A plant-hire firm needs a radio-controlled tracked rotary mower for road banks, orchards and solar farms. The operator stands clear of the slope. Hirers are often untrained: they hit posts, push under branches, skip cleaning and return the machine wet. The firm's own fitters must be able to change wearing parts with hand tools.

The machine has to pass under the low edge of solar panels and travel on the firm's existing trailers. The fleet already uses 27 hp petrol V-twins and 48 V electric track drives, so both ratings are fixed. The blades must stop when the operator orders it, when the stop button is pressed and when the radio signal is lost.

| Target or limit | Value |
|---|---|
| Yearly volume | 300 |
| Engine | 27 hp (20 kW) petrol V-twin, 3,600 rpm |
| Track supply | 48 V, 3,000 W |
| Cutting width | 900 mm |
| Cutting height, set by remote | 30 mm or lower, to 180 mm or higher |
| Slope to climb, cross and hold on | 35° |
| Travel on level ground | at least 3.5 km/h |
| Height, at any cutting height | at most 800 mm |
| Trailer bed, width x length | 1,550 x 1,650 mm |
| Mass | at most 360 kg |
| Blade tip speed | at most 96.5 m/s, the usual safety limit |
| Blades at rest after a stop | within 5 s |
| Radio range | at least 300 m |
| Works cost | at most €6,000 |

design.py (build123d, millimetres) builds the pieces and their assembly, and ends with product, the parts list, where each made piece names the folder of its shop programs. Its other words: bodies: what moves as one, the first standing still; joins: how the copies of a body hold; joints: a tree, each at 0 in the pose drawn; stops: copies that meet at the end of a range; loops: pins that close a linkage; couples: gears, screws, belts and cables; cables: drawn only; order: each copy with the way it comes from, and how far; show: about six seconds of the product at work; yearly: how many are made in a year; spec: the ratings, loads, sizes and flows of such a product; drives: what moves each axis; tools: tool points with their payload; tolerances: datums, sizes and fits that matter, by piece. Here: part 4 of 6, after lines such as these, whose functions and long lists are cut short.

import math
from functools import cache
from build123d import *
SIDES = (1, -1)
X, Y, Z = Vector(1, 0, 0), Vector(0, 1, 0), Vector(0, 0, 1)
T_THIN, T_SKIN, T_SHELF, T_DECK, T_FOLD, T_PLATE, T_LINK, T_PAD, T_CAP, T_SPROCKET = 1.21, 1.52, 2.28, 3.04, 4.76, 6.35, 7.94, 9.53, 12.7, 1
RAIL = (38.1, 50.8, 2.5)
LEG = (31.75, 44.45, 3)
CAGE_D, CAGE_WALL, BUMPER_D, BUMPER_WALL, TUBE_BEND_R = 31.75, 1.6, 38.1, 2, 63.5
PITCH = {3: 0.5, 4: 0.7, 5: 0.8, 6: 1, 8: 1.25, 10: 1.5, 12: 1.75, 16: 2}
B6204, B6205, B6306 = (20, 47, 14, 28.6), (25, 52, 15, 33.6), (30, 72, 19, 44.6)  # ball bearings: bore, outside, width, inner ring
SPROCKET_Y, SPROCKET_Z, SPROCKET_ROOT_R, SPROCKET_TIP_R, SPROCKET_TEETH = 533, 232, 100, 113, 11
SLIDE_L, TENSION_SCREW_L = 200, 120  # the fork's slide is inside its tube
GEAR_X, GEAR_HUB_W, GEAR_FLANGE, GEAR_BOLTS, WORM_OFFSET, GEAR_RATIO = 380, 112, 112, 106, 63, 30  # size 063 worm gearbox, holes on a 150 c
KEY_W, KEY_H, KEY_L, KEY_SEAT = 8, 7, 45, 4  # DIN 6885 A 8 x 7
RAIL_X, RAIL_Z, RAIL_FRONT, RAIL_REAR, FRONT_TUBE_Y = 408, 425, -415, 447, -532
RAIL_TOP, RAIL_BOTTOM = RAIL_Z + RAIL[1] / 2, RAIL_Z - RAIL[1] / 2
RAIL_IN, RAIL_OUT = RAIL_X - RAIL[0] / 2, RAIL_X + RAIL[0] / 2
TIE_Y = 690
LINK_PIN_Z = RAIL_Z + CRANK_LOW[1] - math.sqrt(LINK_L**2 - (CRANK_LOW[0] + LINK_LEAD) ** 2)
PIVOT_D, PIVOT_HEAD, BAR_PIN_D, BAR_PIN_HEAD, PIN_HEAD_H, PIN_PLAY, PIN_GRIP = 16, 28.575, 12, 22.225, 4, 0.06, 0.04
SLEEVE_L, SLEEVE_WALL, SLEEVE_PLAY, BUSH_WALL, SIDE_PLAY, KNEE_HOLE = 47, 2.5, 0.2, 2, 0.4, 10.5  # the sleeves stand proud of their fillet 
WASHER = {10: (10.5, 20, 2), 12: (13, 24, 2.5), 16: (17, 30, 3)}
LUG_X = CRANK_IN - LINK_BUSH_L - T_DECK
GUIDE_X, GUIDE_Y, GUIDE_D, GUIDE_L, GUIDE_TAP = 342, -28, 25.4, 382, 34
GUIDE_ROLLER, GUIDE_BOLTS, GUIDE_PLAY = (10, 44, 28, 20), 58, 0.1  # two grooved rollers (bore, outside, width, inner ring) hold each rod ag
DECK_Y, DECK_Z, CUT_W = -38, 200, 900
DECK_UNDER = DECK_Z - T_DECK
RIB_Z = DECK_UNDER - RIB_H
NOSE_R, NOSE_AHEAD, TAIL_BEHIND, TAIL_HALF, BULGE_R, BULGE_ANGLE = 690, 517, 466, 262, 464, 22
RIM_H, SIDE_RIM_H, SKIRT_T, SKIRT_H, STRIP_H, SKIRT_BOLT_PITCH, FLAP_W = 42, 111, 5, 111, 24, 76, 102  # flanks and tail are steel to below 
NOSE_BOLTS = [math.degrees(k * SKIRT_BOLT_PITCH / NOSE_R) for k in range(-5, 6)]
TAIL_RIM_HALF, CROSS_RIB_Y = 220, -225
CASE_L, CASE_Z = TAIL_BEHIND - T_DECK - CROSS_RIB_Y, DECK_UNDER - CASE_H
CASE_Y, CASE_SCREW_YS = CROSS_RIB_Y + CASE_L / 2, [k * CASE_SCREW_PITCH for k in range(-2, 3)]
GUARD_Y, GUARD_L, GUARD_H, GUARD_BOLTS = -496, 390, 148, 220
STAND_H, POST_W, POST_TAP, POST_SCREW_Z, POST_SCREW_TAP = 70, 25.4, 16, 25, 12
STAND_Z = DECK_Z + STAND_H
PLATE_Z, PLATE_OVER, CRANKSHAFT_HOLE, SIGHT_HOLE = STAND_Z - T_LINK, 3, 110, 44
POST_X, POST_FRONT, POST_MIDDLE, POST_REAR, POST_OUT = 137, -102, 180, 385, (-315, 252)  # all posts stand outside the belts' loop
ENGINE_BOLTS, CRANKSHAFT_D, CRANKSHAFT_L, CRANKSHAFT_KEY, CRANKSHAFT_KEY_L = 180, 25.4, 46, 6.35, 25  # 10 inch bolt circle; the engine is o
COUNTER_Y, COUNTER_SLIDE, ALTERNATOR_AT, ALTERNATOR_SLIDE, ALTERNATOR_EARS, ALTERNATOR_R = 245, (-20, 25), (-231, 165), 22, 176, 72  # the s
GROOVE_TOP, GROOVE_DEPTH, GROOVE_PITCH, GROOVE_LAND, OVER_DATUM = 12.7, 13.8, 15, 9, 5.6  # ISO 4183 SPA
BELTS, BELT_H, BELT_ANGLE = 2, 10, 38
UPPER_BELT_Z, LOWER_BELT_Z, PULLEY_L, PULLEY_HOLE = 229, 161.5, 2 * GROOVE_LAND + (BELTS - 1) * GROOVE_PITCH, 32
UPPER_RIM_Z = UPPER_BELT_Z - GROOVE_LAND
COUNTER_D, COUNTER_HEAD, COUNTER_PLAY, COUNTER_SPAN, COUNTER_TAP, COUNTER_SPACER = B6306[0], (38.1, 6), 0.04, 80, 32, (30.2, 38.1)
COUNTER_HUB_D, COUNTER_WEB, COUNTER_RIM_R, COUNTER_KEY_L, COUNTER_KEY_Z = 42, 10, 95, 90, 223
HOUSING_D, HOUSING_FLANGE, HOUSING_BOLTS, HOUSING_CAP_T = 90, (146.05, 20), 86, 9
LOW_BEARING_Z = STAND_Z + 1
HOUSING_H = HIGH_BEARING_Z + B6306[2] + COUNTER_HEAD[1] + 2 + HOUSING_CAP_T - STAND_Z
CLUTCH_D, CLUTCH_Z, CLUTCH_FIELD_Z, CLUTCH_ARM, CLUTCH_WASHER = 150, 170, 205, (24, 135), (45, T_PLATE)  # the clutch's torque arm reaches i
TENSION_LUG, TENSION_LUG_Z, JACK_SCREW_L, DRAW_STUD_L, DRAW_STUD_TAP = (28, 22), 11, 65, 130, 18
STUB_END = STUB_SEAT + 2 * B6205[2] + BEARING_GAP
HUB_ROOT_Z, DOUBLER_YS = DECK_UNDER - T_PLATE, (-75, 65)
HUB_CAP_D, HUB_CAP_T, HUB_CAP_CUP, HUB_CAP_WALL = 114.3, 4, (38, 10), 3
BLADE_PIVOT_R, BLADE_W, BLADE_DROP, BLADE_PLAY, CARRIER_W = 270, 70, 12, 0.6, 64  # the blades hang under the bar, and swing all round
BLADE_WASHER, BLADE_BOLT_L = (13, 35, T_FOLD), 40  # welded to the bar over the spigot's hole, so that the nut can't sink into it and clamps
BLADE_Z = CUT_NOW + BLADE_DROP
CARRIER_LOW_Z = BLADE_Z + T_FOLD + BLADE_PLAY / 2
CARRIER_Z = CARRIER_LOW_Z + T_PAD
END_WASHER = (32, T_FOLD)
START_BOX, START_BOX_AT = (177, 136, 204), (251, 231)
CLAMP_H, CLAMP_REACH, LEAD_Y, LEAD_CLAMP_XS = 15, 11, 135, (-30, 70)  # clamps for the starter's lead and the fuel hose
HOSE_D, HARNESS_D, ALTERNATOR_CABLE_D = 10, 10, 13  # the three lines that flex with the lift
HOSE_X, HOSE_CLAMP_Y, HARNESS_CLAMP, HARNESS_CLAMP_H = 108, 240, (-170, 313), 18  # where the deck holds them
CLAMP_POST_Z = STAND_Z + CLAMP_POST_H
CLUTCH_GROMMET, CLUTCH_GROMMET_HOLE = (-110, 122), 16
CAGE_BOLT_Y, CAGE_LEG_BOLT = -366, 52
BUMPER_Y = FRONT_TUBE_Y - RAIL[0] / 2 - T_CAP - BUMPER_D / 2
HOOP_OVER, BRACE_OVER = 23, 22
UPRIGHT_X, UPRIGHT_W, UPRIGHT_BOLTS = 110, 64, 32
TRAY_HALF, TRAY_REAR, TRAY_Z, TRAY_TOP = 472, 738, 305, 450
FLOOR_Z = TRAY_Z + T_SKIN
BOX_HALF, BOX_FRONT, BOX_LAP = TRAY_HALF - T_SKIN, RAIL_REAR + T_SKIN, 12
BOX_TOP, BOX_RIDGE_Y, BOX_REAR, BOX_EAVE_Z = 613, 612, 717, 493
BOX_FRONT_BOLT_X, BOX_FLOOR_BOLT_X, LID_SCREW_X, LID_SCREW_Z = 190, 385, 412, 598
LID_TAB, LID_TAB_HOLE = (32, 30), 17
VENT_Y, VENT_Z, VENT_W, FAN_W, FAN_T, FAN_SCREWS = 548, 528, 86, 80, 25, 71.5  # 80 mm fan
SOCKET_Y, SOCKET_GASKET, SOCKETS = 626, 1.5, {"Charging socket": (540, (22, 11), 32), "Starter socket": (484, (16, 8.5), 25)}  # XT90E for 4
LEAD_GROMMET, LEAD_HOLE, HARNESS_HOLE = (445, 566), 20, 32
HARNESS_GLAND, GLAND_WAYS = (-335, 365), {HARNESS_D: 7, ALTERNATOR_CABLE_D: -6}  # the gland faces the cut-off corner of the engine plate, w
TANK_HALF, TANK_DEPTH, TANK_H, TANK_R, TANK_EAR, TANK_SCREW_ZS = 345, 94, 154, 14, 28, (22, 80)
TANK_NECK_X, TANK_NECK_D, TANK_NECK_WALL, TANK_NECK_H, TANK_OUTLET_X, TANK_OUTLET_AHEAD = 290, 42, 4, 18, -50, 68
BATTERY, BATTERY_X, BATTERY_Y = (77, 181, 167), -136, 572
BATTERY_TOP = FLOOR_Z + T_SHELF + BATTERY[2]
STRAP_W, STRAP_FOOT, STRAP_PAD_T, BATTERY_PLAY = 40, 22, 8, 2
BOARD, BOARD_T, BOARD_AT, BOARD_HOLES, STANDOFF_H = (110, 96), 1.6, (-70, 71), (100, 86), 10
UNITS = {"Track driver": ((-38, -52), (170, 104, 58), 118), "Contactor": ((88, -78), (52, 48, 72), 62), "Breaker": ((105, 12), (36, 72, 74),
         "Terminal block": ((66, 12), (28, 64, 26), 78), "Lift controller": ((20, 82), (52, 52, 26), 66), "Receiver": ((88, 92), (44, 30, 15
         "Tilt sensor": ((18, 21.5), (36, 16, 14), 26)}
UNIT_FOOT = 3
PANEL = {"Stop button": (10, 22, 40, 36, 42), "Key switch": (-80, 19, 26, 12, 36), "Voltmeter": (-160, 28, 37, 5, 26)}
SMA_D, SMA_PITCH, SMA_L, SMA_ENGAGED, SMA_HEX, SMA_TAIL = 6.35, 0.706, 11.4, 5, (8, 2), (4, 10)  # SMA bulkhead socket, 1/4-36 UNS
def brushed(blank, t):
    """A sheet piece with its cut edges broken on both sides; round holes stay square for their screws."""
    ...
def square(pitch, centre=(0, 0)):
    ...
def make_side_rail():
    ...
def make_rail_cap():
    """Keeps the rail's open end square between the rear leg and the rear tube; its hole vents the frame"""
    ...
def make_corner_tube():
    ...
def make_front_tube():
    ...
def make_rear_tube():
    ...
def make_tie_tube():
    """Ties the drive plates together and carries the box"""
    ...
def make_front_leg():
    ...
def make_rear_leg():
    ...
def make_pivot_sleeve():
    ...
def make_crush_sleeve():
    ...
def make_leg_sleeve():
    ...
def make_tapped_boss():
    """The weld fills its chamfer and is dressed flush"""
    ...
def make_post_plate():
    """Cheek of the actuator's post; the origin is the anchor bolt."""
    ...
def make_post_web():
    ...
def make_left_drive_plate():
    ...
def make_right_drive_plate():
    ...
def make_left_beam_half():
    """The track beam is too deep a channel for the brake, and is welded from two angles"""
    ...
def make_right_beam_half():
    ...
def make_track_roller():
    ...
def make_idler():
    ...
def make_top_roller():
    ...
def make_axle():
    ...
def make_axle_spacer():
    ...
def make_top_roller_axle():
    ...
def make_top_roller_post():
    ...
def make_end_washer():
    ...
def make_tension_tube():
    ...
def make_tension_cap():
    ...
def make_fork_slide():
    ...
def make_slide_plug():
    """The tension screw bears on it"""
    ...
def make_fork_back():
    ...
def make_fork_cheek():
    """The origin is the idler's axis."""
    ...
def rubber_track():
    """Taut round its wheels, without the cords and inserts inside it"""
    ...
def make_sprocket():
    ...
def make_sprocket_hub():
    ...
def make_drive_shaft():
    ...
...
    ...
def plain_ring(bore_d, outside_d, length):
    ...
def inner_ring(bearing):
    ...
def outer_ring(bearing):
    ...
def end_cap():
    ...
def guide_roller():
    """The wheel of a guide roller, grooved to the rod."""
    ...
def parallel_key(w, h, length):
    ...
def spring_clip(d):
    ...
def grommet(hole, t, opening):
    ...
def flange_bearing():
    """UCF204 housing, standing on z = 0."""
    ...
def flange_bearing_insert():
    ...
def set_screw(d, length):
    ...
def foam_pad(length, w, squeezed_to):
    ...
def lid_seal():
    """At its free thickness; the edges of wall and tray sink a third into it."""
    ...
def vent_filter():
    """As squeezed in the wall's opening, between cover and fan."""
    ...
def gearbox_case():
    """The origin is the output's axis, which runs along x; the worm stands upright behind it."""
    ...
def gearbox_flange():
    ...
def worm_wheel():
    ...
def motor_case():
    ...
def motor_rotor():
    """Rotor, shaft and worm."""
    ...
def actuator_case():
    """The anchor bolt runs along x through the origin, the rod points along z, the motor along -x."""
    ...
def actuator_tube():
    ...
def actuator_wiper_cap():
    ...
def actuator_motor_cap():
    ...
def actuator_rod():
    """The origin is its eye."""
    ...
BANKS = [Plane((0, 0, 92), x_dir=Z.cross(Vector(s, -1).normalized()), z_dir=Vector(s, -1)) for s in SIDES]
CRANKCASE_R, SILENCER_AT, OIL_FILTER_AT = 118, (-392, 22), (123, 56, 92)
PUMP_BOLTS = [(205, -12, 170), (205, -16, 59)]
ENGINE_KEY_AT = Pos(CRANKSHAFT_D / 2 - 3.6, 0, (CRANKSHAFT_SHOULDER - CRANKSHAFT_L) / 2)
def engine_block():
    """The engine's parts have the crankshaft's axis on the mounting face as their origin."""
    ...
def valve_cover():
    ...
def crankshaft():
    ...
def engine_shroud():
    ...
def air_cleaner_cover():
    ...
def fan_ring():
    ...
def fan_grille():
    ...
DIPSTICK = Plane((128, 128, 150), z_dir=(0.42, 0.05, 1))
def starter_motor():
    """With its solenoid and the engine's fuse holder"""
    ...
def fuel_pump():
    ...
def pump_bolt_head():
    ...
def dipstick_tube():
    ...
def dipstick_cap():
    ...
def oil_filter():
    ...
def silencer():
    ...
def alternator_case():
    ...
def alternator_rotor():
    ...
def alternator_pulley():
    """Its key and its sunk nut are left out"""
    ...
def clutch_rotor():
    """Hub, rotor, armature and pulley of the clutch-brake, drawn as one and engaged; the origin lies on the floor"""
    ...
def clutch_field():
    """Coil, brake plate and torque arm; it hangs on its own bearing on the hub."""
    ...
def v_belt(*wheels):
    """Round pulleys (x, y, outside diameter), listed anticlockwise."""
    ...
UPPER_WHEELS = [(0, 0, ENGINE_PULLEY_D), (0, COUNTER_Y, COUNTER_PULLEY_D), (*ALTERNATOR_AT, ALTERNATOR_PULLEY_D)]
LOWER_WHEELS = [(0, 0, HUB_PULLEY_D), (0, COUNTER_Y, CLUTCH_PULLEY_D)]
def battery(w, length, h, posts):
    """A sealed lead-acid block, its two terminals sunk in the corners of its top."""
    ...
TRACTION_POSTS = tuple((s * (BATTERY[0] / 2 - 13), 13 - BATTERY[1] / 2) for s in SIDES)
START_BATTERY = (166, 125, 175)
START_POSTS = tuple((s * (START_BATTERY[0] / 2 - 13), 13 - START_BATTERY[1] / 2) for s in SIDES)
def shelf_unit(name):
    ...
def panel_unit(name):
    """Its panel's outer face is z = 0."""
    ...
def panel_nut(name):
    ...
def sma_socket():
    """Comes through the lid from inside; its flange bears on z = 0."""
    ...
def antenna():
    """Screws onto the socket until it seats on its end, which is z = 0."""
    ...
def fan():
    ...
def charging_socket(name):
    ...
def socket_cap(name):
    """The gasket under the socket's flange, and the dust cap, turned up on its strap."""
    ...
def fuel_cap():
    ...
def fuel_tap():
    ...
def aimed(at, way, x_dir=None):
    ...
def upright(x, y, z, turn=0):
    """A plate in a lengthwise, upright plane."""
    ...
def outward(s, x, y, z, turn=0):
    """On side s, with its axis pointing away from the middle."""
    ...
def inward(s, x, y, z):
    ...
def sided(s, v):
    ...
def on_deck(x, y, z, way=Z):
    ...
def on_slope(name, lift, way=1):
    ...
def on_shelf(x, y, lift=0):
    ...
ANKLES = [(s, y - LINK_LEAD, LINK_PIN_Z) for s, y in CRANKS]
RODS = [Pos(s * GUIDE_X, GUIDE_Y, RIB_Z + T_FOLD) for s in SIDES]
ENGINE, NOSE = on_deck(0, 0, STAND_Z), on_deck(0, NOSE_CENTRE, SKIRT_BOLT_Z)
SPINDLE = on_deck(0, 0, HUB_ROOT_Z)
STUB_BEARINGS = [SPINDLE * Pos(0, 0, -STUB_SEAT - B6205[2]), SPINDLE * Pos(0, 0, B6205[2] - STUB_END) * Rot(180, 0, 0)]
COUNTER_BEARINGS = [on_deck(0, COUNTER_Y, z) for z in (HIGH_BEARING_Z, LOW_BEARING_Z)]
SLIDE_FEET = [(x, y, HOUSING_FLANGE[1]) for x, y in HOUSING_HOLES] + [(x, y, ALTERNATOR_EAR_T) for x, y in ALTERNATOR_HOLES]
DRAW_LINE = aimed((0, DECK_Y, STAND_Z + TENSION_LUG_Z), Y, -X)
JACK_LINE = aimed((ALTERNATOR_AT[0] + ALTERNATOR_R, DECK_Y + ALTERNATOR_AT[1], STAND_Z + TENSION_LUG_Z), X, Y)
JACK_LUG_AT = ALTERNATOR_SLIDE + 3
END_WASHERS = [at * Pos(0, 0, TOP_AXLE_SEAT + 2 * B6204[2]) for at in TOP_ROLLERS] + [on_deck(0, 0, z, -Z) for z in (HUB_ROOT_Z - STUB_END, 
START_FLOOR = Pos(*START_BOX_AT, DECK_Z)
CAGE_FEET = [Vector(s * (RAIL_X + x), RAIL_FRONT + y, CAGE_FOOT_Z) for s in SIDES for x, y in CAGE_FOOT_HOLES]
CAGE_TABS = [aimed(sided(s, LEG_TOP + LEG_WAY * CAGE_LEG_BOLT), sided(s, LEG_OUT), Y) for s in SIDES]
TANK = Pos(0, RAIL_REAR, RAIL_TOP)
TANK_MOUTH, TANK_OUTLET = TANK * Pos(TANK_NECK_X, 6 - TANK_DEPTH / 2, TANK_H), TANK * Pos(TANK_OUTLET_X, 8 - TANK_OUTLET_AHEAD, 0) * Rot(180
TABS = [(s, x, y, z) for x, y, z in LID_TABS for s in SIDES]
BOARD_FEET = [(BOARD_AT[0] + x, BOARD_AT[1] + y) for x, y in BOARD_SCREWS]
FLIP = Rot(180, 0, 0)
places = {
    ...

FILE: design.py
    "Guide bolt": [outward(s, RAIL_OUT, GUIDE_Y + k * GUIDE_BOLTS / 2, RAIL_Z) for s in SIDES for k in SIDES],
    "Guide rod": RODS,
    "Rod foot": [Pos(s * GUIDE_X, GUIDE_Y, DECK_Z) for s in SIDES],
    "Rod bolt": [at * Pos(0, 0, -T_FOLD) * FLIP for at in RODS],
    "Rod stud": [at * Pos(0, 0, GUIDE_L + 25) for at in RODS],
    "Rod washer": [at * Pos(0, 0, GUIDE_L) for at in RODS],
    "Rod nut": [at * Pos(0, 0, GUIDE_L + WASHER[16][2]) for at in RODS],

    "Deck top": [on_deck(0, 0, DECK_UNDER)],
    "Left side rim": [on_deck(0, 0, LINK_PIN_Z)],
    "Right side rim": [on_deck(0, 0, LINK_PIN_Z)],
    "Deck rib": [Pos(s * GUIDE_X, GUIDE_Y, RIB_Z) * Rot(0, 0, 90 - 90 * s) for s in SIDES],
    "Nose rim": [NOSE],
    "Nose skirt": [NOSE],
    "Nose strip": [NOSE],
    "Tail rim": [aimed((0, DECK_Y + TAIL_BEHIND, DECK_UNDER), -Y, X)],
    "Cross rib": [aimed((0, DECK_Y + CROSS_RIB_Y, DECK_UNDER), -Y, X)],
    "Case wall": [on_deck(0, CASE_Y, CASE_Z) * Rot(0, 0, 90 - 90 * s) for s in SIDES],
    "Case floor": [on_deck(0, 0, CASE_Z - T_SHELF)],
    "Case nut": [on_deck(x, y, CASE_Z + T_DECK) for x, y in CASE_SCREWS],
    "Case screw": [on_deck(x, y, CASE_Z - T_SHELF, -Z) for x, y in CASE_SCREWS],
    "Skirt bolt": [NOSE * Rot(0, 0, a) * aimed((0, -NOSE_R - SKIRT_T - T_DECK, 0), -Y, X) for a in NOSE_BOLTS],
    "Skirt nut": [NOSE * Rot(0, 0, a) * aimed((0, T_DECK - NOSE_R + 0.02, 0), Y, X) for a in NOSE_BOLTS],
    "Deck lug": [upright(s * (LUG_X + T_DECK / 2), y, z) for s, y, z in ANKLES],
    "Deck doubler": [on_deck(0, 0, HUB_ROOT_Z)],
    "Silencer guard": [Pos(0, GUARD_Y, DECK_Z)],
    "Guard bolt": [on_deck(x, y, DECK_UNDER, -Z) for x, y in GUARD_HOLES],
    "Guard nut": [on_deck(x, y, DECK_Z + T_THIN) for x, y in GUARD_HOLES],
    "Engine post": [aimed((x, DECK_Y + y, DECK_Z), Z, way) for x, y, way in POSTS],
    "Engine plate": [on_deck(0, 0, PLATE_Z)],
    "Post bolt": [on_deck(x, y, STAND_Z) for x, y, _ in POSTS],
    "Belt wall": [on_deck(0, 0, DECK_Z)],
    "Belt guard": [on_deck(0, 0, DECK_Z)],
    "Belt guard bolt": [on_deck(0, 0, DECK_Z + POST_SCREW_Z) * aimed(at + way * T_SKIN, way) for at, way in GUARD_SCREWS],
    "Spindle screw": [on_deck(x, y, DECK_Z) for x, y in STUB_HOLES],
    "Clamp post": [on_deck(x, y, PLATE_Z) for x, y in CLAMP_POSTS],
    "Hose clamp": [on_deck(*HOSE_CLAMP, CLAMP_POST_Z) * Rot(0, 0, -90)],
    "Lead clamp": [on_deck(x, y, STAND_Z) for x, y in LEAD_CLAMPS],
    "Harness clamp": [on_deck(*HARNESS_CLAMP, CLAMP_POST_Z)],
    "Clamp screw": [on_deck(*HOSE_CLAMP, CLAMP_POST_Z + CLAMP_H), *[on_deck(x, y, STAND_Z + CLAMP_H) for x, y in LEAD_CLAMPS]],
    "Harness clamp screw": [on_deck(*HARNESS_CLAMP, CLAMP_POST_Z + HARNESS_CLAMP_H)],
    "Clutch grommet": [on_deck(*CLUTCH_GROMMET, PLATE_Z)],
    "Engine block": [ENGINE],
    "Engine crankshaft": [ENGINE],
    "Engine shroud": [ENGINE],
    "Engine air cleaner": [ENGINE],
    "Engine fan ring": [ENGINE],
    "Engine fan grille": [ENGINE],
    "Engine starter": [ENGINE],
    "Engine fuel pump": [ENGINE],
    "Engine pump bolt": [ENGINE * aimed(at, X) for at in PUMP_BOLTS],
    "Engine dipstick tube": [ENGINE],
    "Engine silencer": [ENGINE],
    "Engine valve cover": [ENGINE * bank.offset(284).location for bank in BANKS],
    "Engine dipstick": [ENGINE * DIPSTICK.offset(70).location],
    "Engine oil filter": [ENGINE * aimed(OIL_FILTER_AT, X)],
    "Engine bolt": [on_deck(x, y, PLATE_Z, -Z) for x, y in square(ENGINE_BOLTS)],
    "Engine key": [ENGINE * ENGINE_KEY_AT],
    "Engine pulley": [on_deck(0, 0, UPPER_RIM_Z)],
    "Crankshaft bolt": [END_WASHERS[3] * Pos(0, 0, END_WASHER[1])],
    "Stub axle": [SPINDLE],
    "Stub spacer": [SPINDLE * Pos(0, 0, B6205[2] - STUB_END)],
    "Stub screw": [END_WASHERS[2] * Pos(0, 0, END_WASHER[1])],
    "Stub bearing inner ring": STUB_BEARINGS,
    "Stub bearing outer ring": STUB_BEARINGS,
    "Cutter hub": [SPINDLE],
    "Counter housing": [on_deck(0, COUNTER_Y, STAND_Z)],
    "Housing cap": [on_deck(0, COUNTER_Y, STAND_Z + HOUSING_H - HOUSING_CAP_T)],
    "Counter bearing inner ring": COUNTER_BEARINGS,
    "Counter bearing outer ring": COUNTER_BEARINGS,
    "Counter spacer": [on_deck(0, COUNTER_Y, LOW_BEARING_Z + B6306[2])],
    "Countershaft": [on_deck(0, COUNTER_Y, COUNTER_END_Z)],
    "Counter key": [on_deck(COUNTER_D / 2 - KEY_SEAT, COUNTER_Y, COUNTER_KEY_Z)],
    "Counter pulley": [on_deck(0, COUNTER_Y, UPPER_RIM_Z)],
    "Clutch field": [on_deck(0, COUNTER_Y, 0)],
    "Clutch rotor": [on_deck(0, COUNTER_Y, 0)],
    "Clutch washer": [on_deck(0, COUNTER_Y, CLUTCH_Z, -Z)],
    "Clutch bolt": [on_deck(0, COUNTER_Y, CLUTCH_Z - CLUTCH_WASHER[1], -Z)],
    "Draw lug": [DRAW_LINE * Pos(0, 0, POST_REAR)],
    "Draw stud": [DRAW_LINE * Pos(0, 0, COUNTER_Y + HOUSING_FLANGE[0] / 2 - DRAW_STUD_TAP + 2 + DRAW_STUD_L)],
    "Draw nut": [DRAW_LINE * Pos(0, 0, POST_REAR + T_PAD)],
    "Jack lug": [JACK_LINE * Pos(0, 0, JACK_LUG_AT)],
    "Jack screw": [JACK_LINE * Pos(0, 0, JACK_SCREW_L)],
    "Jack lock nut": [JACK_LINE * Pos(0, 0, JACK_LUG_AT + T_PAD)],
    "Alternator case": [on_deck(*ALTERNATOR_AT, STAND_Z)],
    "Alternator rotor": [on_deck(*ALTERNATOR_AT, STAND_Z)],
    "Alternator pulley": [on_deck(*ALTERNATOR_AT, UPPER_RIM_Z)],
    "Slide bolt": [on_deck(x, y, PLATE_Z, -Z) for x, y, _ in SLIDE_FEET],
    "Slide washer": [on_deck(x, y, STAND_Z + t) for x, y, t in SLIDE_FEET],
    "Slide nut": [on_deck(x, y, STAND_Z + t + WASHER[10][2]) for x, y, t in SLIDE_FEET],
    "Upper belt": [on_deck(0, 0, UPPER_BELT_Z + k * GROOVE_PITCH) for k in range(BELTS)],
    "Lower belt": [on_deck(0, 0, LOWER_BELT_Z + k * GROOVE_PITCH) for k in range(BELTS)],
    "Blade carrier bar": [on_deck(0, 0, CARRIER_LOW_Z)],
    "Hub cap": [on_deck(0, 0, CARRIER_LOW_Z)],
    "Carrier bolt": [on_deck(x, y, CARRIER_LOW_Z - HUB_CAP_T, -Z) for x, y in CARRIER_HOLES],
    "Swing blade": [on_deck(s * BLADE_PIVOT_R, 0, BLADE_Z) * Rot(0, 0, 90 - 90 * s) for s in SIDES],
    "Blade bush": [on_deck(s * BLADE_PIVOT_R, 0, CARRIER_LOW_Z) for s in SIDES],
    "Blade bolt": [on_deck(s * BLADE_PIVOT_R, 0, CARRIER_LOW_Z + BLADE_BUSH[-1][1], -Z) for s in SIDES],
    "Blade washer": [on_deck(s * BLADE_PIVOT_R, 0, CARRIER_Z) for s in SIDES],
    "Blade nut": [on_deck(s * BLADE_PIVOT_R, 0, CARRIER_Z + BLADE_WASHER[2]) for s in SIDES],
    "Battery box wall": [START_FLOOR * Rot(0, 0, a) for a in (0, 180)],
    "Battery box lid": [START_FLOOR * Pos(0, 0, START_BOX[2] + 2)],
    "Battery box screw": [START_FLOOR * outward(s, START_BOX[0] / 2 + T_SKIN, 0, START_BOX[2] - START_SCREW_DOWN) for s in SIDES],
    "Battery box nut": [START_FLOOR * inward(s, START_BOX[0] / 2 - T_SHELF, 0, START_BOX[2] - START_SCREW_DOWN) for s in SIDES],
    "Starter battery": [START_FLOOR],
    "Battery pad": [START_FLOOR * Pos(0, 0, START_BATTERY[2])],
    "Wall pad": [START_FLOOR * Rot(0, 0, a) * aimed(way * -(half - T_SHELF) + Z * 80, way, Z) for a in (0, 180) for way, half in ((-X, START_BOX[0] / 2), (Y, START_BOX[1] / 2))],
    "Battery grommet": [START_FLOOR * aimed((START_GROMMET[0], T_SHELF - START_BOX[1] / 2, START_GROMMET[1]), -Y)],

    "Left cage rail": [Pos()],
    "Right cage rail": [Pos()],
    "Cage stub": [aimed(sided(s, CAGE_CORNERS[0]), sided(s, CAGE_RISE), sided(s, CAGE_RISE * CAGE_RISE.Z - Z)) for s in SIDES],
    "Front crossbar": [Pos(0, cage_knee(1)[0].Y, cage_knee(1)[0].Z)],
    "Rear crossbar": [Pos(0, cage_knee(3)[0].Y, cage_knee(3)[0].Z)],
    "Cage front foot": [Pos(s * RAIL_X, RAIL_FRONT, RAIL_TOP + T_FOLD / 2) * Rot(0, 90 - 90 * s, 0) for s in SIDES],
    "Cage rear foot": [aimed(sided(s, LEG_TOP + LEG_WAY * CAGE_LEG_BOLT + LEG_OUT * (LEG[0] / 2)), Y * -s, sided(s, LEG_OUT)) for s in SIDES],
    "Cage front bolt": [Pos(at) for at in CAGE_FEET],
    "Cage rear bolt": [at * Pos(0, 0, LEG[0] / 2 + T_FOLD) for at in CAGE_TABS],
    "Cage rear nut": [at * FLIP * Pos(0, 0, LEG[0] / 2) for at in CAGE_TABS],
    "Bumper top hoop": [Pos(0, BUMPER_Y, 0)],
    "Bumper lower hoop": [Pos(0, BUMPER_Y, 0)],
    "Bumper face hoop": [FACE.location],
    "Bumper brace": [aimed(sided(s, LOWER_HOOP[0]) + Y * BUMPER_Y, sided(s, BRACE_WAY), sided(s, Y.cross(BRACE_WAY))) for s in SIDES],
    "Tube cap": [aimed(sided(s, end + way * over) + Y * BUMPER_Y, sided(s, way)) for s in SIDES for end, way, over in ((TOP_HOOP[0], -Z, HOOP_OVER), (LOWER_HOOP[0], -BRACE_WAY, BRACE_OVER))],
    "Face plate": [FACE.offset(BUMPER_D / 2).location],
    "Bumper upright": [aimed((s * UPRIGHT_X, FRONT_TUBE_Y - RAIL[0] / 2, RAIL_Z), -Y, X) for s in SIDES],
    "Bumper bolt": [aimed((x, FRONT_TUBE_Y + RAIL[0] / 2, z), Y) for x, z in BUMPER_BOLTS],

    "Box tray": [Pos()],
    "Box wall": [Pos()],
    "Box lid": [Pos()],
    "Lid lip": [aimed((0, BOX_FRONT + 2 * T_SKIN, BOX_TOP), -Y, X)],
    "Lid seal": [Pos()],
    "Drive collar": [Pos(s * GEAR_X, SPROCKET_Y + WORM_OFFSET, FLOOR_Z) * Rot(0, 0, a) for s in SIDES for a in (0, 180)],
    "Lid tab": [upright(s * (x + T_SHELF / 2), y, z) for s, x, y, z in TABS],
    "Shelf": [on_shelf(0, 0)],
    "Box bolt": [aimed((s * BOX_FRONT_BOLT_X, BOX_FRONT, RAIL_Z), Y) for s in SIDES],
    "Box floor bolt": [Pos(s * BOX_FLOOR_BOLT_X, TIE_Y, FLOOR_Z) for s in SIDES],
    "Box nut": [aimed((s * BOX_FRONT_BOLT_X, RAIL_REAR - RAIL[0], RAIL_Z), -Y) for s in SIDES],
    "Clinch nut": [inward(s, x - T_SKIN, y - LID_TAB_HOLE, z) for s, x, y, z in TABS] + [aimed((s * LID_SCREW_X, BOX_FRONT + 2 * T_SKIN, LID_SCREW_Z), Y) for s in SIDES]
                  + [aimed((x, BOX_FRONT + T_SKIN, z), Y) for x, z in TANK_SCREWS] + [aimed((x, y, TRAY_Z), -Z) for x, y in STRAP_HOLES],
    "Panel bolt": [outward(s, x + T_SHELF, y - LID_TAB_HOLE, z) for s, x, y, z in TABS] + [aimed((s * LID_SCREW_X, BOX_FRONT, LID_SCREW_Z), -Y) for s in SIDES]
                  + [aimed((x, RAIL_REAR, z), -Y) for x, z in TANK_SCREWS] + [Pos(x, y, FLOOR_Z + T_SHELF) for x, y in STRAP_HOLES],
    "Vent cover": [outward(s, BOX_HALF, VENT_Y, VENT_Z) for s in SIDES],
    "Vent filter": [inward(s, BOX_HALF, VENT_Y, VENT_Z) for s in SIDES],
    "Fan": [inward(s, BOX_HALF - T_SKIN, VENT_Y, VENT_Z) for s in SIDES],
    "Fan screw": [outward(s, BOX_HALF + T_SKIN, y, z) for s in SIDES for y, z in square(FAN_SCREWS, (VENT_Y, VENT_Z))],
    "Fan nut": [inward(s, BOX_HALF - T_SKIN - FAN_T, y, z) for s in SIDES for y, z in square(FAN_SCREWS, (VENT_Y, VENT_Z))],
    **{name + part: [outward(1, BOX_HALF + out, SOCKET_Y, z)] for name, (z, _, _) in SOCKETS.items() for part, out in (("", SOCKET_GASKET), (" cap", 0))},
    "Socket screw": [outward(1, BOX_HALF + SOCKET_GASKET + 3, SOCKET_Y + k * screws / 2, z) for z, _, screws in SOCKETS.values() for k in SIDES],
    "Socket nut": [inward(1, BOX_HALF - T_SKIN, SOCKET_Y + k * screws / 2, z) for z, _, screws in SOCKETS.values() for k in SIDES],
    "Board screw": [on_shelf(x, y, STANDOFF_H - T_SHELF + BOARD_T) for x, y in BOARD_FEET],
    "Lead grommet": [aimed((s * LEAD_GROMMET[0], BOX_FRONT + T_SKIN, LEAD_GROMMET[1]), -Y) for s in SIDES],
    "Harness gland": [aimed((HARNESS_GLAND[0], RAIL_REAR, HARNESS_GLAND[1]), -Y, X)],
    "Harness gland nut": [aimed((HARNESS_GLAND[0], BOX_FRONT, HARNESS_GLAND[1]), Y, X)],
    "Traction battery": [Pos(BATTERY_X + (k - 1.5) * BATTERY[0], BATTERY_Y, FLOOR_Z + T_SHELF) for k in range(4)],
    "Battery tray": [Pos(BATTERY_X, BATTERY_Y, FLOOR_Z)],
    "Strap pad": [Pos(BATTERY_X, BATTERY_Y, BATTERY_TOP)],
    "Tray pad": [aimed((BATTERY_X, BATTERY_Y + s * (BATTERY[1] / 2 + BATTERY_PLAY), FLOOR_Z + 14), Y * -s, X) for s in SIDES],
    "Strap leg pad": [aimed((BATTERY_X + s * (STRAP_HALF - T_SHELF), BATTERY_Y, FLOOR_Z + 110), X * -s, Z) for s in SIDES],
    "Battery strap": [Pos(BATTERY_X, BATTERY_Y, FLOOR_Z)],
    **{name: [on_shelf(*unit[0])] for name, unit in UNITS.items()},
    "Unit screw": [on_shelf(x, y, UNIT_FOOT) for name in UNITS for x, y in unit_screws(name)],
    "Shelf nut": [on_shelf(x, y, -T_SHELF) * FLIP for name in UNITS for x, y in unit_screws(name)],
    "Relay board": [on_shelf(*BOARD_AT, STANDOFF_H - T_SHELF)],
    "Standoff": [on_shelf(x, y, -T_SHELF) for x, y in BOARD_FEET],
    **{name: [on_slope(name, T_SKIN)] for name in PANEL},
    **{f"{name} nut": [on_slope(name, 0, -1)] for name in PANEL},
    "SMA socket": [on_slope("Antenna", 0)],
    "Antenna nut": [on_slope("Antenna", T_SKIN)],
    "Antenna": [on_slope("Antenna", SMA_L)],
    "Tank shell": [TANK],
    "Tank back": [TANK * aimed((0, T_SKIN, 0), -Y, X)],
    "Tank end": [TANK * upright(s * (TANK_HALF - 3), 0, 0) for s in SIDES],
    "Tank neck": [TANK_MOUTH],
    "Fuel cap": [TANK_MOUTH * Pos(0, 0, TANK_NECK_H)],
    "Tank boss": [TANK_OUTLET],
    "Fuel tap": [TANK_OUTLET * Pos(0, 0, TANK_BOSS[1])],
}


if __name__ == "__main__":
    assembly = Compound(children=[
        *[at * make_side_rail() for at in places["Side rail"]],  # Side rail
        *[at * make_rail_cap() for at in places["Rail cap"]],  # Rail cap
        *[at * make_corner_tube() for at in places["Corner tube"]],  # Corner tube
        *[at * make_front_tube() for at in places["Front tube"]],  # Front tube
        *[at * make_rear_tube() for at in places["Rear tube"]],  # Rear tube
        *[at * make_tie_tube() for at in places["Tie tube"]],  # Tie tube
        *[at * make_front_leg() for at in places["Front leg"]],  # Front leg
        *[at * make_rear_leg() for at in places["Rear leg"]],  # Rear leg
        *[at * make_pivot_sleeve() for at in places["Pivot sleeve"]],  # Pivot sleeve
        *[at * plain_ring(PIVOT_D, PIVOT_D + 2 * BUSH_WALL + 0.04, 40) for at in places["Pivot bush"]],  # Pivot bush
        *[at * make_crush_sleeve() for at in places["Crush sleeve"]],  # Crush sleeve
        *[at * make_leg_sleeve() for at in places["Leg sleeve"]],  # Leg sleeve
        *[at * make_tapped_boss() for at in places["Tapped boss"]],  # Tapped boss
        *[at * make_post_plate() for at in places["Post plate"]],  # Post plate
        *[at * make_post_web() for at in places["Post web"]],  # Post web
        *[at * make_left_drive_plate() for at in places["Left drive plate"]],  # Left drive plate
        *[at * make_right_drive_plate() for at in places["Right drive plate"]],  # Right drive plate
        *[at * brushed(make_left_beam_half(), T_FOLD) for at in places["Left beam half"]],  # Left beam half
        *[at * brushed(make_right_beam_half(), T_FOLD) for at in places["Right beam half"]],  # Right beam half
        *[at * make_tension_tube() for at in places["Tension tube"]],  # Tension tube
        *[at * make_tension_cap() for at in places["Tension cap"]],  # Tension cap
        *[at * hex_bolt(16, TENSION_SCREW_L) for at in places["Tension screw"]],  # Tension screw
        *[at * thin_nut(16, 24, 8) for at in places["Tension lock nut"]],  # Tension lock nut
        *[at * make_fork_slide() for at in places["Fork slide"]],  # Fork slide
        *[at * make_slide_plug() for at in places["Slide plug"]],  # Slide plug
        *[at * make_fork_back() for at in places["Fork back"]],  # Fork back
        *[at * make_fork_cheek() for at in places["Fork cheek"]],  # Fork cheek
        *[at * make_top_roller_post() for at in places["Top roller post"]],  # Top roller post
        *[at * make_top_roller_axle() for at in places["Top roller axle"]],  # Top roller axle
        *[at * make_top_roller() for at in places["Top roller"]],  # Top roller
        *[at * make_track_roller() for at in places["Track roller"]],  # Track roller
        *[at * make_idler() for at in places["Idler"]],  # Idler
        *[at * make_axle() for at in places["Axle"]],  # Axle
        *[at * make_axle_spacer() for at in places["Axle spacer"]],  # Axle spacer
        *[at * inner_ring(B6204) for at in places["Wheel bearing inner ring"]],  # Wheel bearing inner ring
        *[at * outer_ring(B6204) for at in places["Wheel bearing outer ring"]],  # Wheel bearing outer ring
        *[at * flange_bolt(*FLANGE_BOLTS["Axle bolt"]) for at in places["Axle bolt"]],  # Axle bolt
        *[at * make_end_washer() for at in places["End washer"]],  # End washer
        *[at * rubber_track() for at in places["Rubber track"]],  # Rubber track
        *[at * gearbox_case() for at in places["Gearbox case"]],  # Gearbox case
        *[at * gearbox_flange() for at in places["Gearbox flange"]],  # Gearbox flange
        *[at * worm_wheel() for at in places["Gearbox worm wheel"]],  # Gearbox worm wheel
        *[at * motor_case() for at in places["Track motor stator"]],  # Track motor stator
        *[at * motor_rotor() for at in places["Track motor rotor"]],  # Track motor rotor
        *[at * flange_bolt(*FLANGE_BOLTS["Gearbox bolt"]) for at in places["Gearbox bolt"]],  # Gearbox bolt
        *[at * lock_nut(10) for at in places["Gearbox nut"]],  # Gearbox nut
        *[at * make_drive_shaft() for at in places["Drive shaft"]],  # Drive shaft
        *[at * parallel_key(KEY_W, KEY_H, KEY_L) for at in places["Drive key"]],  # Drive key
        *[at * make_sprocket_hub() for at in places["Sprocket hub"]],  # Sprocket hub
        *[at * make_sprocket() for at in places["Sprocket"]],  # Sprocket
        *[at * make_bearing_bracket() for at in places["Bearing bracket"]],  # Bearing bracket
        *[at * make_bearing_plate() for at in places["Bearing plate"]],  # Bearing plate
        *[at * flange_bearing() for at in places["Flange bearing housing"]],  # Flange bearing housing
        *[at * flange_bearing_insert() for at in places["Flange bearing insert"]],  # Flange bearing insert
        *[at * set_screw(6, 5) for at in places["Insert set screw"]],  # Insert set screw
        *[at * flange_bolt(*FLANGE_BOLTS["Bearing bolt"]) for at in places["Bearing bolt"]],  # Bearing bolt
        *[at * lock_nut(10) for at in places["Bearing nut"]],  # Bearing nut
        *[at * flange_bolt(*FLANGE_BOLTS["Bracket bolt"]) for at in places["Bracket bolt"]],  # Bracket bolt
        *[at * lock_nut(10) for at in places["Bracket nut"]],  # Bracket nut
        *[at * make_lift_crank() for at in places["Lift crank"]],  # Lift crank
        *[at * make_pivot_pin() for at in places["Pivot pin"]],  # Pivot pin
        *[at * plain_ring(*WASHER[16]) for at in places["Pivot washer"]],  # Pivot washer
        *[at * spring_clip(PIVOT_D) for at in places["Pivot clip"]],  # Pivot clip
        *[at * make_bar_pin() for at in places["Bar pin"]],  # Bar pin
        *[at * make_clevis_pin() for at in places["Clevis pin"]],  # Clevis pin
        *[at * plain_ring(*WASHER[12]) for at in places["Bar washer"]],  # Bar washer
        *[at * spring_clip(BAR_PIN_D) for at in places["Bar clip"]],  # Bar clip
        *[at * make_coupling_bar() for at in places["Coupling bar"]],  # Coupling bar
        *[at * make_bar_sleeve() for at in places["Bar sleeve"]],  # Bar sleeve
        *[at * plain_ring(BAR_PIN_D, BAR_PIN_D + 2 * BUSH_WALL + 0.04, 40) for at in places["Bar bush"]],  # Bar bush
        *[at * make_clevis_cheek() for at in places["Clevis cheek"]],  # Clevis cheek
        *[at * make_drop_link() for at in places["Drop link"]],  # Drop link
        *[at * make_link_bush() for at in places["Link bush"]],  # Link bush
        *[at * flange_bolt(*FLANGE_BOLTS["Knee bolt"]) for at in places["Knee bolt"]],  # Knee bolt
        *[at * lock_nut(10) for at in places["Knee nut"]],  # Knee nut
        *[at * flange_bolt(*FLANGE_BOLTS["Lug bolt"]) for at in places["Lug bolt"]],  # Lug bolt
        *[at * lock_nut(10) for at in places["Lug nut"]],  # Lug nut
        *[at * actuator_case() for at in places["Lift actuator case"]],  # Lift actuator case
        *[at * actuator_tube() for at in places["Lift actuator tube"]],  # Lift actuator tube
        *[at * actuator_wiper_cap() for at in places["Lift actuator wiper cap"]],  # Lift actuator wiper cap
        *[at * actuator_motor_cap() for at in places["Lift actuator motor cap"]],  # Lift actuator motor cap
        *[at * actuator_rod() for at in places["Lift actuator rod"]],  # Lift actuator rod

        *[at * lock_nut(12) for at in places["Anchor nut"]],  # Anchor nut
        *[at * flange_bolt(*FLANGE_BOLTS["Anchor bolt"]) for at in places["Anchor bolt"]],  # Anchor bolt
        *[at * make_guide_block() for at in places["Guide block"]],  # Guide block
        *[at * plain_ring(GUIDE_ROLLER[0], GUIDE_ROLLER[3], GUIDE_ROLLER[2]) for at in places["Guide roller inner ring"]],  # Guide roller inner ring
        *[at * guide_roller() for at in places["Guide roller wheel"]],  # Guide roller wheel
        *[at * make_guide_strap() for at in places["Guide strap"]],  # Guide strap
        *[at * lock_nut(10) for at in places["Guide nut"]],  # Guide nut
        *[at * flange_bolt(*FLANGE_BOLTS["Guide bolt"]) for at in places["Guide bolt"]],  # Guide bolt
        *[at * make_guide_rod() for at in places["Guide rod"]],  # Guide rod
        *[at * make_rod_foot() for at in places["Rod foot"]],  # Rod foot
        *[at * hex_bolt(16, 30) for at in places["Rod bolt"]],  # Rod bolt
        *[at * shank(16, 55) for at in places["Rod stud"]],  # Rod stud
        *[at * plain_ring(*WASHER[16]) for at in places["Rod washer"]],  # Rod washer
        *[at * lock_nut(16) for at in places["Rod nut"]],  # Rod nut
        *[at * brushed(make_deck_top(), T_DECK) for at in places["Deck top"]],  # Deck top
        *[at * brushed(make_left_side_rim(), T_DECK) for at in places["Left side rim"]],  # Left side rim
        *[at * brushed(make_right_side_rim(), T_DECK) for at in places["Right side rim"]],  # Right side rim
        *[at * brushed(make_deck_rib(), T_FOLD) for at in places["Deck rib"]],  # Deck rib
        *[at * brushed(make_nose_rim(), T_DECK) for at in places["Nose rim"]],  # Nose rim
        *[at * make_nose_skirt() for at in places["Nose skirt"]],  # Nose skirt
        *[at * brushed(make_nose_strip(), T_DECK) for at in places["Nose strip"]],  # Nose strip
        *[at * brushed(make_tail_rim(), T_DECK) for at in places["Tail rim"]],  # Tail rim
        *[at * brushed(make_cross_rib(), T_FOLD) for at in places["Cross rib"]],  # Cross rib
        *[at * make_case_wall() for at in places["Case wall"]],  # Case wall
        *[at * brushed(make_case_floor(), T_SHELF) for at in places["Case floor"]],  # Case floor
        *[at * clinch_nut(6) for at in places["Case nut"]],  # Case nut
        *[at * button_screw(*BUTTON_SCREWS["Case screw"]) for at in places["Case screw"]],  # Case screw
        *[at * hex_bolt(6, 20) for at in places["Skirt bolt"]],  # Skirt bolt
        *[at * lock_nut(6) for at in places["Skirt nut"]],  # Skirt nut
        *[at * make_deck_lug() for at in places["Deck lug"]],  # Deck lug
        *[at * make_deck_doubler() for at in places["Deck doubler"]],  # Deck doubler
        *[at * brushed(make_silencer_guard(), T_THIN) for at in places["Silencer guard"]],  # Silencer guard
        *[at * flange_bolt(*FLANGE_BOLTS["Guard bolt"]) for at in places["Guard bolt"]],  # Guard bolt
        *[at * clinch_nut(6) for at in places["Guard nut"]],  # Guard nut
        *[at * make_engine_post() for at in places["Engine post"]],  # Engine post
        *[at * brushed(make_engine_plate(), T_LINK) for at in places["Engine plate"]],  # Engine plate
        *[at * flange_bolt(*FLANGE_BOLTS["Post bolt"]) for at in places["Post bolt"]],  # Post bolt
        *[at * make_belt_wall() for at in places["Belt wall"]],  # Belt wall
        *[at * brushed(make_belt_guard(), T_SKIN) for at in places["Belt guard"]],  # Belt guard
        *[at * flange_bolt(*FLANGE_BOLTS["Belt guard bolt"]) for at in places["Belt guard bolt"]],  # Belt guard bolt
        *[at * button_screw(*BUTTON_SCREWS["Spindle screw"]) for at in places["Spindle screw"]],  # Spindle screw
        *[at * make_clamp_post() for at in places["Clamp post"]],  # Clamp post
        *[at * line_clamp(HOSE_D) for at in places["Hose clamp"]],  # Hose clamp
        *[at * line_clamp(6.5) for at in places["Lead clamp"]],  # Lead clamp
        *[at * twin_clamp() for at in places["Harness clamp"]],  # Harness clamp
        *[at * pan_screw(4, 20) for at in places["Clamp screw"]],  # Clamp screw
        *[at * pan_screw(4, 25) for at in places["Harness clamp screw"]],  # Harness clamp screw
        *[at * grommet(CLUTCH_GROMMET_HOLE, T_LINK, 5) for at in places["Clutch grommet"]],  # Clutch grommet
        *[at * engine_block() for at in places["Engine block"]],  # Engine block
        *[at * crankshaft() for at in places["Engine crankshaft"]],  # Engine crankshaft
        *[at * engine_shroud() for at in places["Engine shroud"]],  # Engine shroud
        *[at * air_cleaner_cover() for at in places["Engine air cleaner"]],  # Engine air cleaner
        *[at * fan_ring() for at in places["Engine fan ring"]],  # Engine fan ring
        *[at * fan_grille() for at in places["Engine fan grille"]],  # Engine fan grille
        *[at * starter_motor() for at in places["Engine starter"]],  # Engine starter
        *[at * fuel_pump() for at in places["Engine fuel pump"]],  # Engine fuel pump
        *[at * pump_bolt_head() for at in places["Engine pump bolt"]],  # Engine pump bolt
        *[at * dipstick_tube() for at in places["Engine dipstick tube"]],  # Engine dipstick tube
        *[at * silencer() for at in places["Engine silencer"]],  # Engine silencer
        *[at * valve_cover() for at in places["Engine valve cover"]],  # Engine valve cover
        *[at * dipstick_cap() for at in places["Engine dipstick"]],  # Engine dipstick
        *[at * oil_filter() for at in places["Engine oil filter"]],  # Engine oil filter
        *[at * button_screw(*BUTTON_SCREWS["Engine bolt"]) for at in places["Engine bolt"]],  # Engine bolt
        *[at * parallel_key(CRANKSHAFT_KEY, CRANKSHAFT_KEY, CRANKSHAFT_KEY_L) for at in places["Engine key"]],  # Engine key
        *[at * make_engine_pulley() for at in places["Engine pulley"]],  # Engine pulley
        *[at * hex_bolt(11.11, 28) for at in places["Crankshaft bolt"]],  # Crankshaft bolt
        *[at * make_stub_axle() for at in places["Stub axle"]],  # Stub axle
        *[at * make_stub_spacer() for at in places["Stub spacer"]],  # Stub spacer
        *[at * button_screw(*BUTTON_SCREWS["Stub screw"]) for at in places["Stub screw"]],  # Stub screw
        *[at * inner_ring(B6205) for at in places["Stub bearing inner ring"]],  # Stub bearing inner ring
        *[at * outer_ring(B6205) for at in places["Stub bearing outer ring"]],  # Stub bearing outer ring
        *[at * make_cutter_hub() for at in places["Cutter hub"]],  # Cutter hub
        *[at * make_counter_housing() for at in places["Counter housing"]],  # Counter housing
        *[at * end_cap() for at in places["Housing cap"]],  # Housing cap
        *[at * inner_ring(B6306) for at in places["Counter bearing inner ring"]],  # Counter bearing inner ring
        *[at * outer_ring(B6306) for at in places["Counter bearing outer ring"]],  # Counter bearing outer ring
        *[at * make_counter_spacer() for at in places["Counter spacer"]],  # Counter spacer
        *[at * make_countershaft() for at in places["Countershaft"]],  # Countershaft
        *[at * parallel_key(KEY_W, KEY_H, COUNTER_KEY_L) for at in places["Counter key"]],  # Counter key
        *[at * make_counter_pulley() for at in places["Counter pulley"]],  # Counter pulley
        *[at * clutch_field() for at in places["Clutch field"]],  # Clutch field
        *[at * clutch_rotor() for at in places["Clutch rotor"]],  # Clutch rotor
        *[at * make_clutch_washer() for at in places["Clutch washer"]],  # Clutch washer
        *[at * flange_bolt(*FLANGE_BOLTS["Clutch bolt"]) for at in places["Clutch bolt"]],  # Clutch bolt
        *[at * make_draw_lug() for at in places["Draw lug"]],  # Draw lug
        *[at * shank(8, DRAW_STUD_L) for at in places["Draw stud"]],  # Draw stud
        *[at * lock_nut(8) for at in places["Draw nut"]],  # Draw nut
        *[at * make_jack_lug() for at in places["Jack lug"]],  # Jack lug
        *[at * hex_bolt(8, JACK_SCREW_L) for at in places["Jack screw"]],  # Jack screw
        *[at * thin_nut(8, 13, 4) for at in places["Jack lock nut"]],  # Jack lock nut
        *[at * alternator_case() for at in places["Alternator case"]],  # Alternator case
        *[at * alternator_rotor() for at in places["Alternator rotor"]],  # Alternator rotor
        *[at * alternator_pulley() for at in places["Alternator pulley"]],  # Alternator pulley
        *[at * carriage_bolt() for at in places["Slide bolt"]],  # Slide bolt
        *[at * plain_ring(*WASHER[10]) for at in places["Slide washer"]],  # Slide washer
        *[at * lock_nut(10) for at in places["Slide nut"]],  # Slide nut
        *[at * v_belt(*UPPER_WHEELS) for at in places["Upper belt"]],  # Upper belt
        *[at * v_belt(*LOWER_WHEELS) for at in places["Lower belt"]],  # Lower belt
        *[at * brushed(make_blade_carrier_bar(), T_PAD) for at in places["Blade carrier bar"]],  # Blade carrier bar
        *[at * make_hub_cap() for at in places["Hub cap"]],  # Hub cap
        *[at * flange_bolt(*FLANGE_BOLTS["Carrier bolt"]) for at in places["Carrier bolt"]],  # Carrier bolt
        *[at * make_swing_blade() for at in places["Swing blade"]],  # Swing blade
        *[at * make_blade_bush() for at in places["Blade bush"]],  # Blade bush
        *[at * hex_bolt(12, BLADE_BOLT_L) for at in places["Blade bolt"]],  # Blade bolt
        *[at * make_blade_washer() for at in places["Blade washer"]],  # Blade washer
        *[at * lock_nut(12) for at in places["Blade nut"]],  # Blade nut
        *[at * make_battery_box_wall() for at in places["Battery box wall"]],  # Battery box wall
        *[at * make_battery_box_lid() for at in places["Battery box lid"]],  # Battery box lid
        *[at * pan_screw(4, 8) for at in places["Battery box screw"]],  # Battery box screw
        *[at * clinch_nut(4) for at in places["Battery box nut"]],  # Battery box nut
        *[at * battery(*START_BATTERY, START_POSTS) for at in places["Starter battery"]],  # Starter battery
        *[at * foam_pad(110, 60, START_BOX[2] + 2 - START_BATTERY[2]) for at in places["Battery pad"]],  # Battery pad
        *[at * foam_pad(100, 80, (START_BOX[0] - START_BATTERY[0]) / 2 - T_SHELF) for at in places["Wall pad"]],  # Wall pad
        *[at * grommet(LEAD_HOLE, T_SHELF, 14) for at in places["Battery grommet"]],  # Battery grommet
        *[at * make_left_cage_rail() for at in places["Left cage rail"]],  # Left cage rail
        *[at * make_right_cage_rail() for at in places["Right cage rail"]],  # Right cage rail
        *[at * make_cage_stub() for at in places["Cage stub"]],  # Cage stub
        *[at * make_front_crossbar() for at in places["Front crossbar"]],  # Front crossbar
        *[at * make_rear_crossbar() for at in places["Rear crossbar"]],  # Rear crossbar
        *[at * make_cage_front_foot() for at in places["Cage front foot"]],  # Cage front foot
        *[at * make_cage_rear_foot() for at in places["Cage rear foot"]],  # Cage rear foot
        *[at * flange_bolt(*FLANGE_BOLTS["Cage front bolt"]) for at in places["Cage front bolt"]],  # Cage front bolt
        *[at * flange_bolt(*FLANGE_BOLTS["Cage rear bolt"]) for at in places["Cage rear bolt"]],  # Cage rear bolt
        *[at * lock_nut(10) for at in places["Cage rear nut"]],  # Cage rear nut
        *[at * make_bumper_top_hoop() for at in places["Bumper top hoop"]],  # Bumper top hoop
        *[at * make_bumper_lower_hoop() for at in places["Bumper lower hoop"]],  # Bumper lower hoop
        *[at * make_bumper_face_hoop() for at in places["Bumper face hoop"]],  # Bumper face hoop
        *[at * make_bumper_brace() for at in places["Bumper brace"]],  # Bumper brace
        *[at * make_tube_cap() for at in places["Tube cap"]],  # Tube cap
        *[at * brushed(make_face_plate(), T_SHELF) for at in places["Face plate"]],  # Face plate
        *[at * make_bumper_upright() for at in places["Bumper upright"]],  # Bumper upright
        *[at * flange_bolt(*FLANGE_BOLTS["Bumper bolt"]) for at in places["Bumper bolt"]],  # Bumper bolt
        *[at * brushed(make_box_tray(), T_SKIN) for at in places["Box tray"]],  # Box tray
        *[at * make_box_wall() for at in places["Box wall"]],  # Box wall
        *[at * brushed(make_box_lid(), T_SKIN) for at in places["Box lid"]],  # Box lid
        *[at * make_lid_lip() for at in places["Lid lip"]],  # Lid lip
        *[at * lid_seal() for at in places["Lid seal"]],  # Lid seal
        *[at * make_drive_collar() for at in places["Drive collar"]],  # Drive collar
        *[at * make_lid_tab() for at in places["Lid tab"]],  # Lid tab
        *[at * make_shelf() for at in places["Shelf"]],  # Shelf
        *[at * flange_bolt(*FLANGE_BOLTS["Box bolt"]) for at in places["Box bolt"]],  # Box bolt
        *[at * flange_bolt(*FLANGE_BOLTS["Box floor bolt"]) for at in places["Box floor bolt"]],  # Box floor bolt
        *[at * lock_nut(10) for at in places["Box nut"]],  # Box nut
        *[at * clinch_nut(6) for at in places["Clinch nut"]],  # Clinch nut
        *[at * flange_bolt(*FLANGE_BOLTS["Panel bolt"]) for at in places["Panel bolt"]],  # Panel bolt
        *[at * make_vent_cover() for at in places["Vent cover"]],  # Vent cover
        *[at * vent_filter() for at in places["Vent filter"]],  # Vent filter
        *[at * fan() for at in places["Fan"]],  # Fan
        *[at * pan_screw(4, 35) for at in places["Fan screw"]],  # Fan screw
        *[at * lock_nut(4) for at in places["Fan nut"]],  # Fan nut
        *[at * charging_socket("Charging socket") for at in places["Charging socket"]],  # Charging socket
        *[at * socket_cap("Charging socket") for at in places["Charging socket cap"]],  # Charging socket cap
        *[at * charging_socket("Starter socket") for at in places["Starter socket"]],  # Starter socket
        *[at * socket_cap("Starter socket") for at in places["Starter socket cap"]],  # Starter socket cap
        *[at * pan_screw(3, 12) for at in places["Socket screw"]],  # Socket screw
        *[at * lock_nut(3) for at in places["Socket nut"]],  # Socket nut
        *[at * pan_screw(3, 10) for at in places["Board screw"]],  # Board screw
        *[at * grommet(HARNESS_HOLE, T_SKIN, 7) for at in places["Lead grommet"]],  # Lead grommet
        *[at * cable_gland() for at in places["Harness gland"]],  # Harness gland
        *[at * thin_nut(HARNESS_HOLE, 40, 6) for at in places["Harness gland nut"]],  # Harness gland nut
        *[at * battery(*BATTERY, TRACTION_POSTS) for at in places["Traction battery"]],  # Traction battery
        *[at * make_battery_tray() for at in places["Battery tray"]],  # Battery tray
        *[at * foam_pad(290, 36, STRAP_PAD_T) for at in places["Strap pad"]],  # Strap pad
        *[at * foam_pad(290, 14, BATTERY_PLAY) for at in places["Tray pad"]],  # Tray pad
        *[at * foam_pad(90, 36, BATTERY_PLAY) for at in places["Strap leg pad"]],  # Strap leg pad
        *[at * make_battery_strap() for at in places["Battery strap"]],  # Battery strap
        *[at * shelf_unit("Track driver") for at in places["Track driver"]],  # Track driver
        *[at * shelf_unit("Contactor") for at in places["Contactor"]],  # Contactor
        *[at * shelf_unit("Breaker") for at in places["Breaker"]],  # Breaker
        *[at * shelf_unit("Terminal block") for at in places["Terminal block"]],  # Terminal block
        *[at * shelf_unit("Lift controller") for at in places["Lift controller"]],  # Lift controller
        *[at * shelf_unit("Receiver") for at in places["Receiver"]],  # Receiver
        *[at * shelf_unit("Tilt sensor") for at in places["Tilt sensor"]],  # Tilt sensor
        *[at * pan_screw(4, 8) for at in places["Unit screw"]],  # Unit screw
        *[at * clinch_nut(4) for at in places["Shelf nut"]],  # Shelf nut
        *[at * make_relay_board() for at in places["Relay board"]],  # Relay board
        *[at * plain_ring(3, 4.2, STANDOFF_H) for at in places["Standoff"]],  # Standoff
        *[at * panel_unit("Stop button") for at in places["Stop button"]],  # Stop button
        *[at * panel_unit("Key switch") for at in places["Key switch"]],  # Key switch
        *[at * panel_unit("Voltmeter") for at in places["Voltmeter"]],  # Voltmeter
        *[at * sma_socket() for at in places["SMA socket"]],  # SMA socket
        *[at * antenna() for at in places["Antenna"]],  # Antenna
        *[at * panel_nut("Stop button") for at in places["Stop button nut"]],  # Stop button nut
        *[at * panel_nut("Key switch") for at in places["Key switch nut"]],  # Key switch nut
        *[at * panel_nut("Voltmeter") for at in places["Voltmeter nut"]],  # Voltmeter nut
        *[at * thin_nut(SMA_D, *SMA_HEX) for at in places["Antenna nut"]],  # Antenna nut
        *[at * make_tank_shell() for at in places["Tank shell"]],  # Tank shell
        *[at * brushed(make_tank_back(), T_SKIN) for at in places["Tank back"]],  # Tank back
        *[at * make_tank_end() for at in places["Tank end"]],  # Tank end
        *[at * make_tank_neck() for at in places["Tank neck"]],  # Tank neck
        *[at * fuel_cap() for at in places["Fuel cap"]],  # Fuel cap
        *[at * make_tank_boss() for at in places["Tank boss"]],  # Tank boss
        *[at * fuel_tap() for at in places["Fuel tap"]],  # Fuel tap
    ])


# ---------------------------------------------------------------- the product

def copies(*names):
    return [f"{name}-{k + 1}" for name in names for k in range(len(places[name]))]


def copy(name, *numbers):
    return [f"{name}-{k}" for k in numbers]


def place_of(one):
    name, _, number = one.rpartition("-")
    return places[name][int(number) - 1]


def on_side(s, *names):
    return [one for one in copies(*names) if place_of(one).position.X * s > 0]


def nearest(one, name):
    return min(copies(name), key=lambda other: (place_of(other).position - place_of(one).position).length)


def joined(how, name, *to):
    """Each copy of a piece is joined to the nearest copy of the others."""
    return [[one, nearest(one, other), how] for one in copies(name) for other in to]


def thread(d, start, end, male=False, pitch=None):
    return {"male": male, "d": d, "pitch": pitch or PITCH[d], "from": list(start), "to": list(end)}


def made(material, finish, *names):
    return {name: {"folder": name.lower().replace(" ", "_"), "material": material, "finish": finish} for name in names}


def unit(title, **parts):
    """The parts of one bought unit: finish, material, grams."""
    return {name.replace("_", " "): {"bought": title, "finish": finish, "material": material, "grams": grams} for name, (finish, material, grams) in parts.items()}


def put(what, way=Z, travel=80):
    return {"put": [what] if isinstance(what, str) else what, "from": [round(v, 5) for v in way], "travel": travel}


def lifted_out(one, clear, rise):
    """It comes down from above, and then goes sideways into its place."""
    return {"put": [one], "path": [[round(v, 5) for v in clear], [0, 0, rise]]}


def along_axis(some, travel=80):
    """Screws, nuts, bushes and washers come in along their own axes; those that point the same way share a step."""
    ways = {}
    for one in some:
        ways.setdefault(tuple(round(v, 5) for v in Plane(place_of(one)).z_dir), []).append(one)
    return [put(group, way, travel) for way, group in ways.items()]


def built(name, first, steps, way, travel):
    """A group that is built aside, and then goes in."""
    return [{"group": name, "steps": [{"put": [first] if isinstance(first, str) else first}, *steps]}, put(f"@{name}", way, travel)]


def hinge(name, on, at, axis, **more):
    return {"name": name, "type": "hinge", "on": on, "moves": name, "at": list(at), "axis": list(axis), **more}


BLACK, RED, ZINC = "#2b2c30 paint", "#e8361c paint", "zinc steel"
STEEL, BEARING_STEEL, ALLOY = "mild steel S235", "bearing steel 100Cr6", "aluminium A380"
GEARMOTOR = "worm gearbox size 063, 30:1, with brushless servo motor 48 V 1500 W, 7.2 N m to 2000 rpm, 3300 rpm at most, encoder and spring brake 8 N m"
ACTUATOR = "linear actuator 48 V 60 W 6000 N, 4.6 mm/s, 100 stroke, self-locking lead screw, end stops, limit switches and Hall encoder, suppressed"
ENGINE_NAME = "V-twin petrol engine 764 cc 20 kW, governed at 3600 rpm, vertical shaft 1 x 1-13/16 inch, automatic choke, fuel cut-off solenoid, 12 V electric starter with solenoid and 15 A fuse, silencer"
ALTERNATOR = "permanent-magnet alternator 48 V 3000 W with twin SPA pulley; its regulator holds the pack at its float voltage by a probe's temperature, and its charge at 5 A"
CLUTCH = "electric PTO clutch-brake 12 V 50 W, 170 N m, spring brake 15 N m, bore 30, twin SPA pulley 175, with torque arm"

pieces = {
    **made("structural steel S355", BLACK, "Side rail", "Corner tube", "Front tube", "Rear tube", "Tie tube", "Front leg", "Rear leg", "Sprocket", "Sprocket hub", "Top roller axle", "Fork slide",
           "Engine plate", "Bumper top hoop", "Bumper lower hoop", "Bumper face hoop", "Bumper brace", "Bumper upright"),
    **made(STEEL, BLACK, "Rail cap", "Pivot sleeve", "Crush sleeve", "Leg sleeve", "Slide plug", "Tapped boss", "Post plate", "Post web", "Left drive plate", "Right drive plate", "Left beam half", "Right beam half", "Tension tube", "Tension cap", "Fork back", "Fork cheek", "Top roller post", "Bearing bracket",
           "Bearing plate", "Coupling bar", "Bar sleeve", "Clevis cheek", "Rod foot", "Deck top", "Left side rim", "Right side rim", "Deck rib", "Nose rim", "Nose strip", "Tail rim", "Deck lug", "Deck doubler",
           "Cross rib", "Case wall", "Engine post", "Clamp post", "Draw lug", "Jack lug", "Guide strap", "Tube cap", "Tank neck", "Tank boss"),
    **made("structural steel S355", BLACK, "Lift crank", "Drop link", "Blade carrier bar"),
    **made("steel DC01", BLACK, "Silencer guard", "Case floor", "Belt wall", "Belt guard", "Battery box wall", "Battery box lid", "Box tray", "Box wall", "Box lid", "Lid lip", "Lid tab", "Shelf", "Vent cover", "Battery tray", "Battery strap", "Tank shell", "Tank back", "Tank end"),
    **made("steel DC01", "#45474f paint", "Face plate"),
    **made(STEEL, RED, "Left cage rail", "Right cage rail", "Cage stub", "Front crossbar", "Rear crossbar", "Cage front foot", "Cage rear foot"),
    **made("steel C45", ZINC, "Track roller", "Axle", "Axle spacer", "Drive shaft", "Link bush", "Stub axle", "Stub spacer", "Blade bush", "Engine pulley", "Counter pulley", "Counter spacer", "Cutter hub"),
    **made("alloy steel 42CrMo4", ZINC, "Pivot pin", "Bar pin", "Clevis pin", "Countershaft"),  # bar bought quenched and tempered
    **made("steel C45", BLACK, "Idler", "Top roller"),
    **made(STEEL, ZINC, "End washer", "Clutch washer", "Hub cap"),
    **made("hardened shaft steel", "chrome", "Guide rod"),
    **made("aluminium 6061-T6", BLACK, "Guide block", "Counter housing"),
    **made("wear steel 450 HB", BLACK, "Swing blade", "Blade washer"),
    **made("rubber EPDM", "#4a443e rubber", "Nose skirt", "Drive collar"),
    **made("FR4", "green", "Relay board"),
    **{name: {"bought": f"DIN 6921 M{d}x{length} hex flange bolt 10.9, thread lock", "finish": ZINC, "material": "bolt steel 23MnB4", "threads": [thread(d, (0, 0, 0), (0, 0, -length), True)]} for name, (d, length) in FLANGE_BOLTS.items()},
    **{name: {"bought": f"ISO10511 M{d}"} for name, d in LOCK_NUTS.items()},
    **{name: {"bought": f"ISO7380 M{d}x{length} thread lock"} for name, (d, length) in BUTTON_SCREWS.items()},
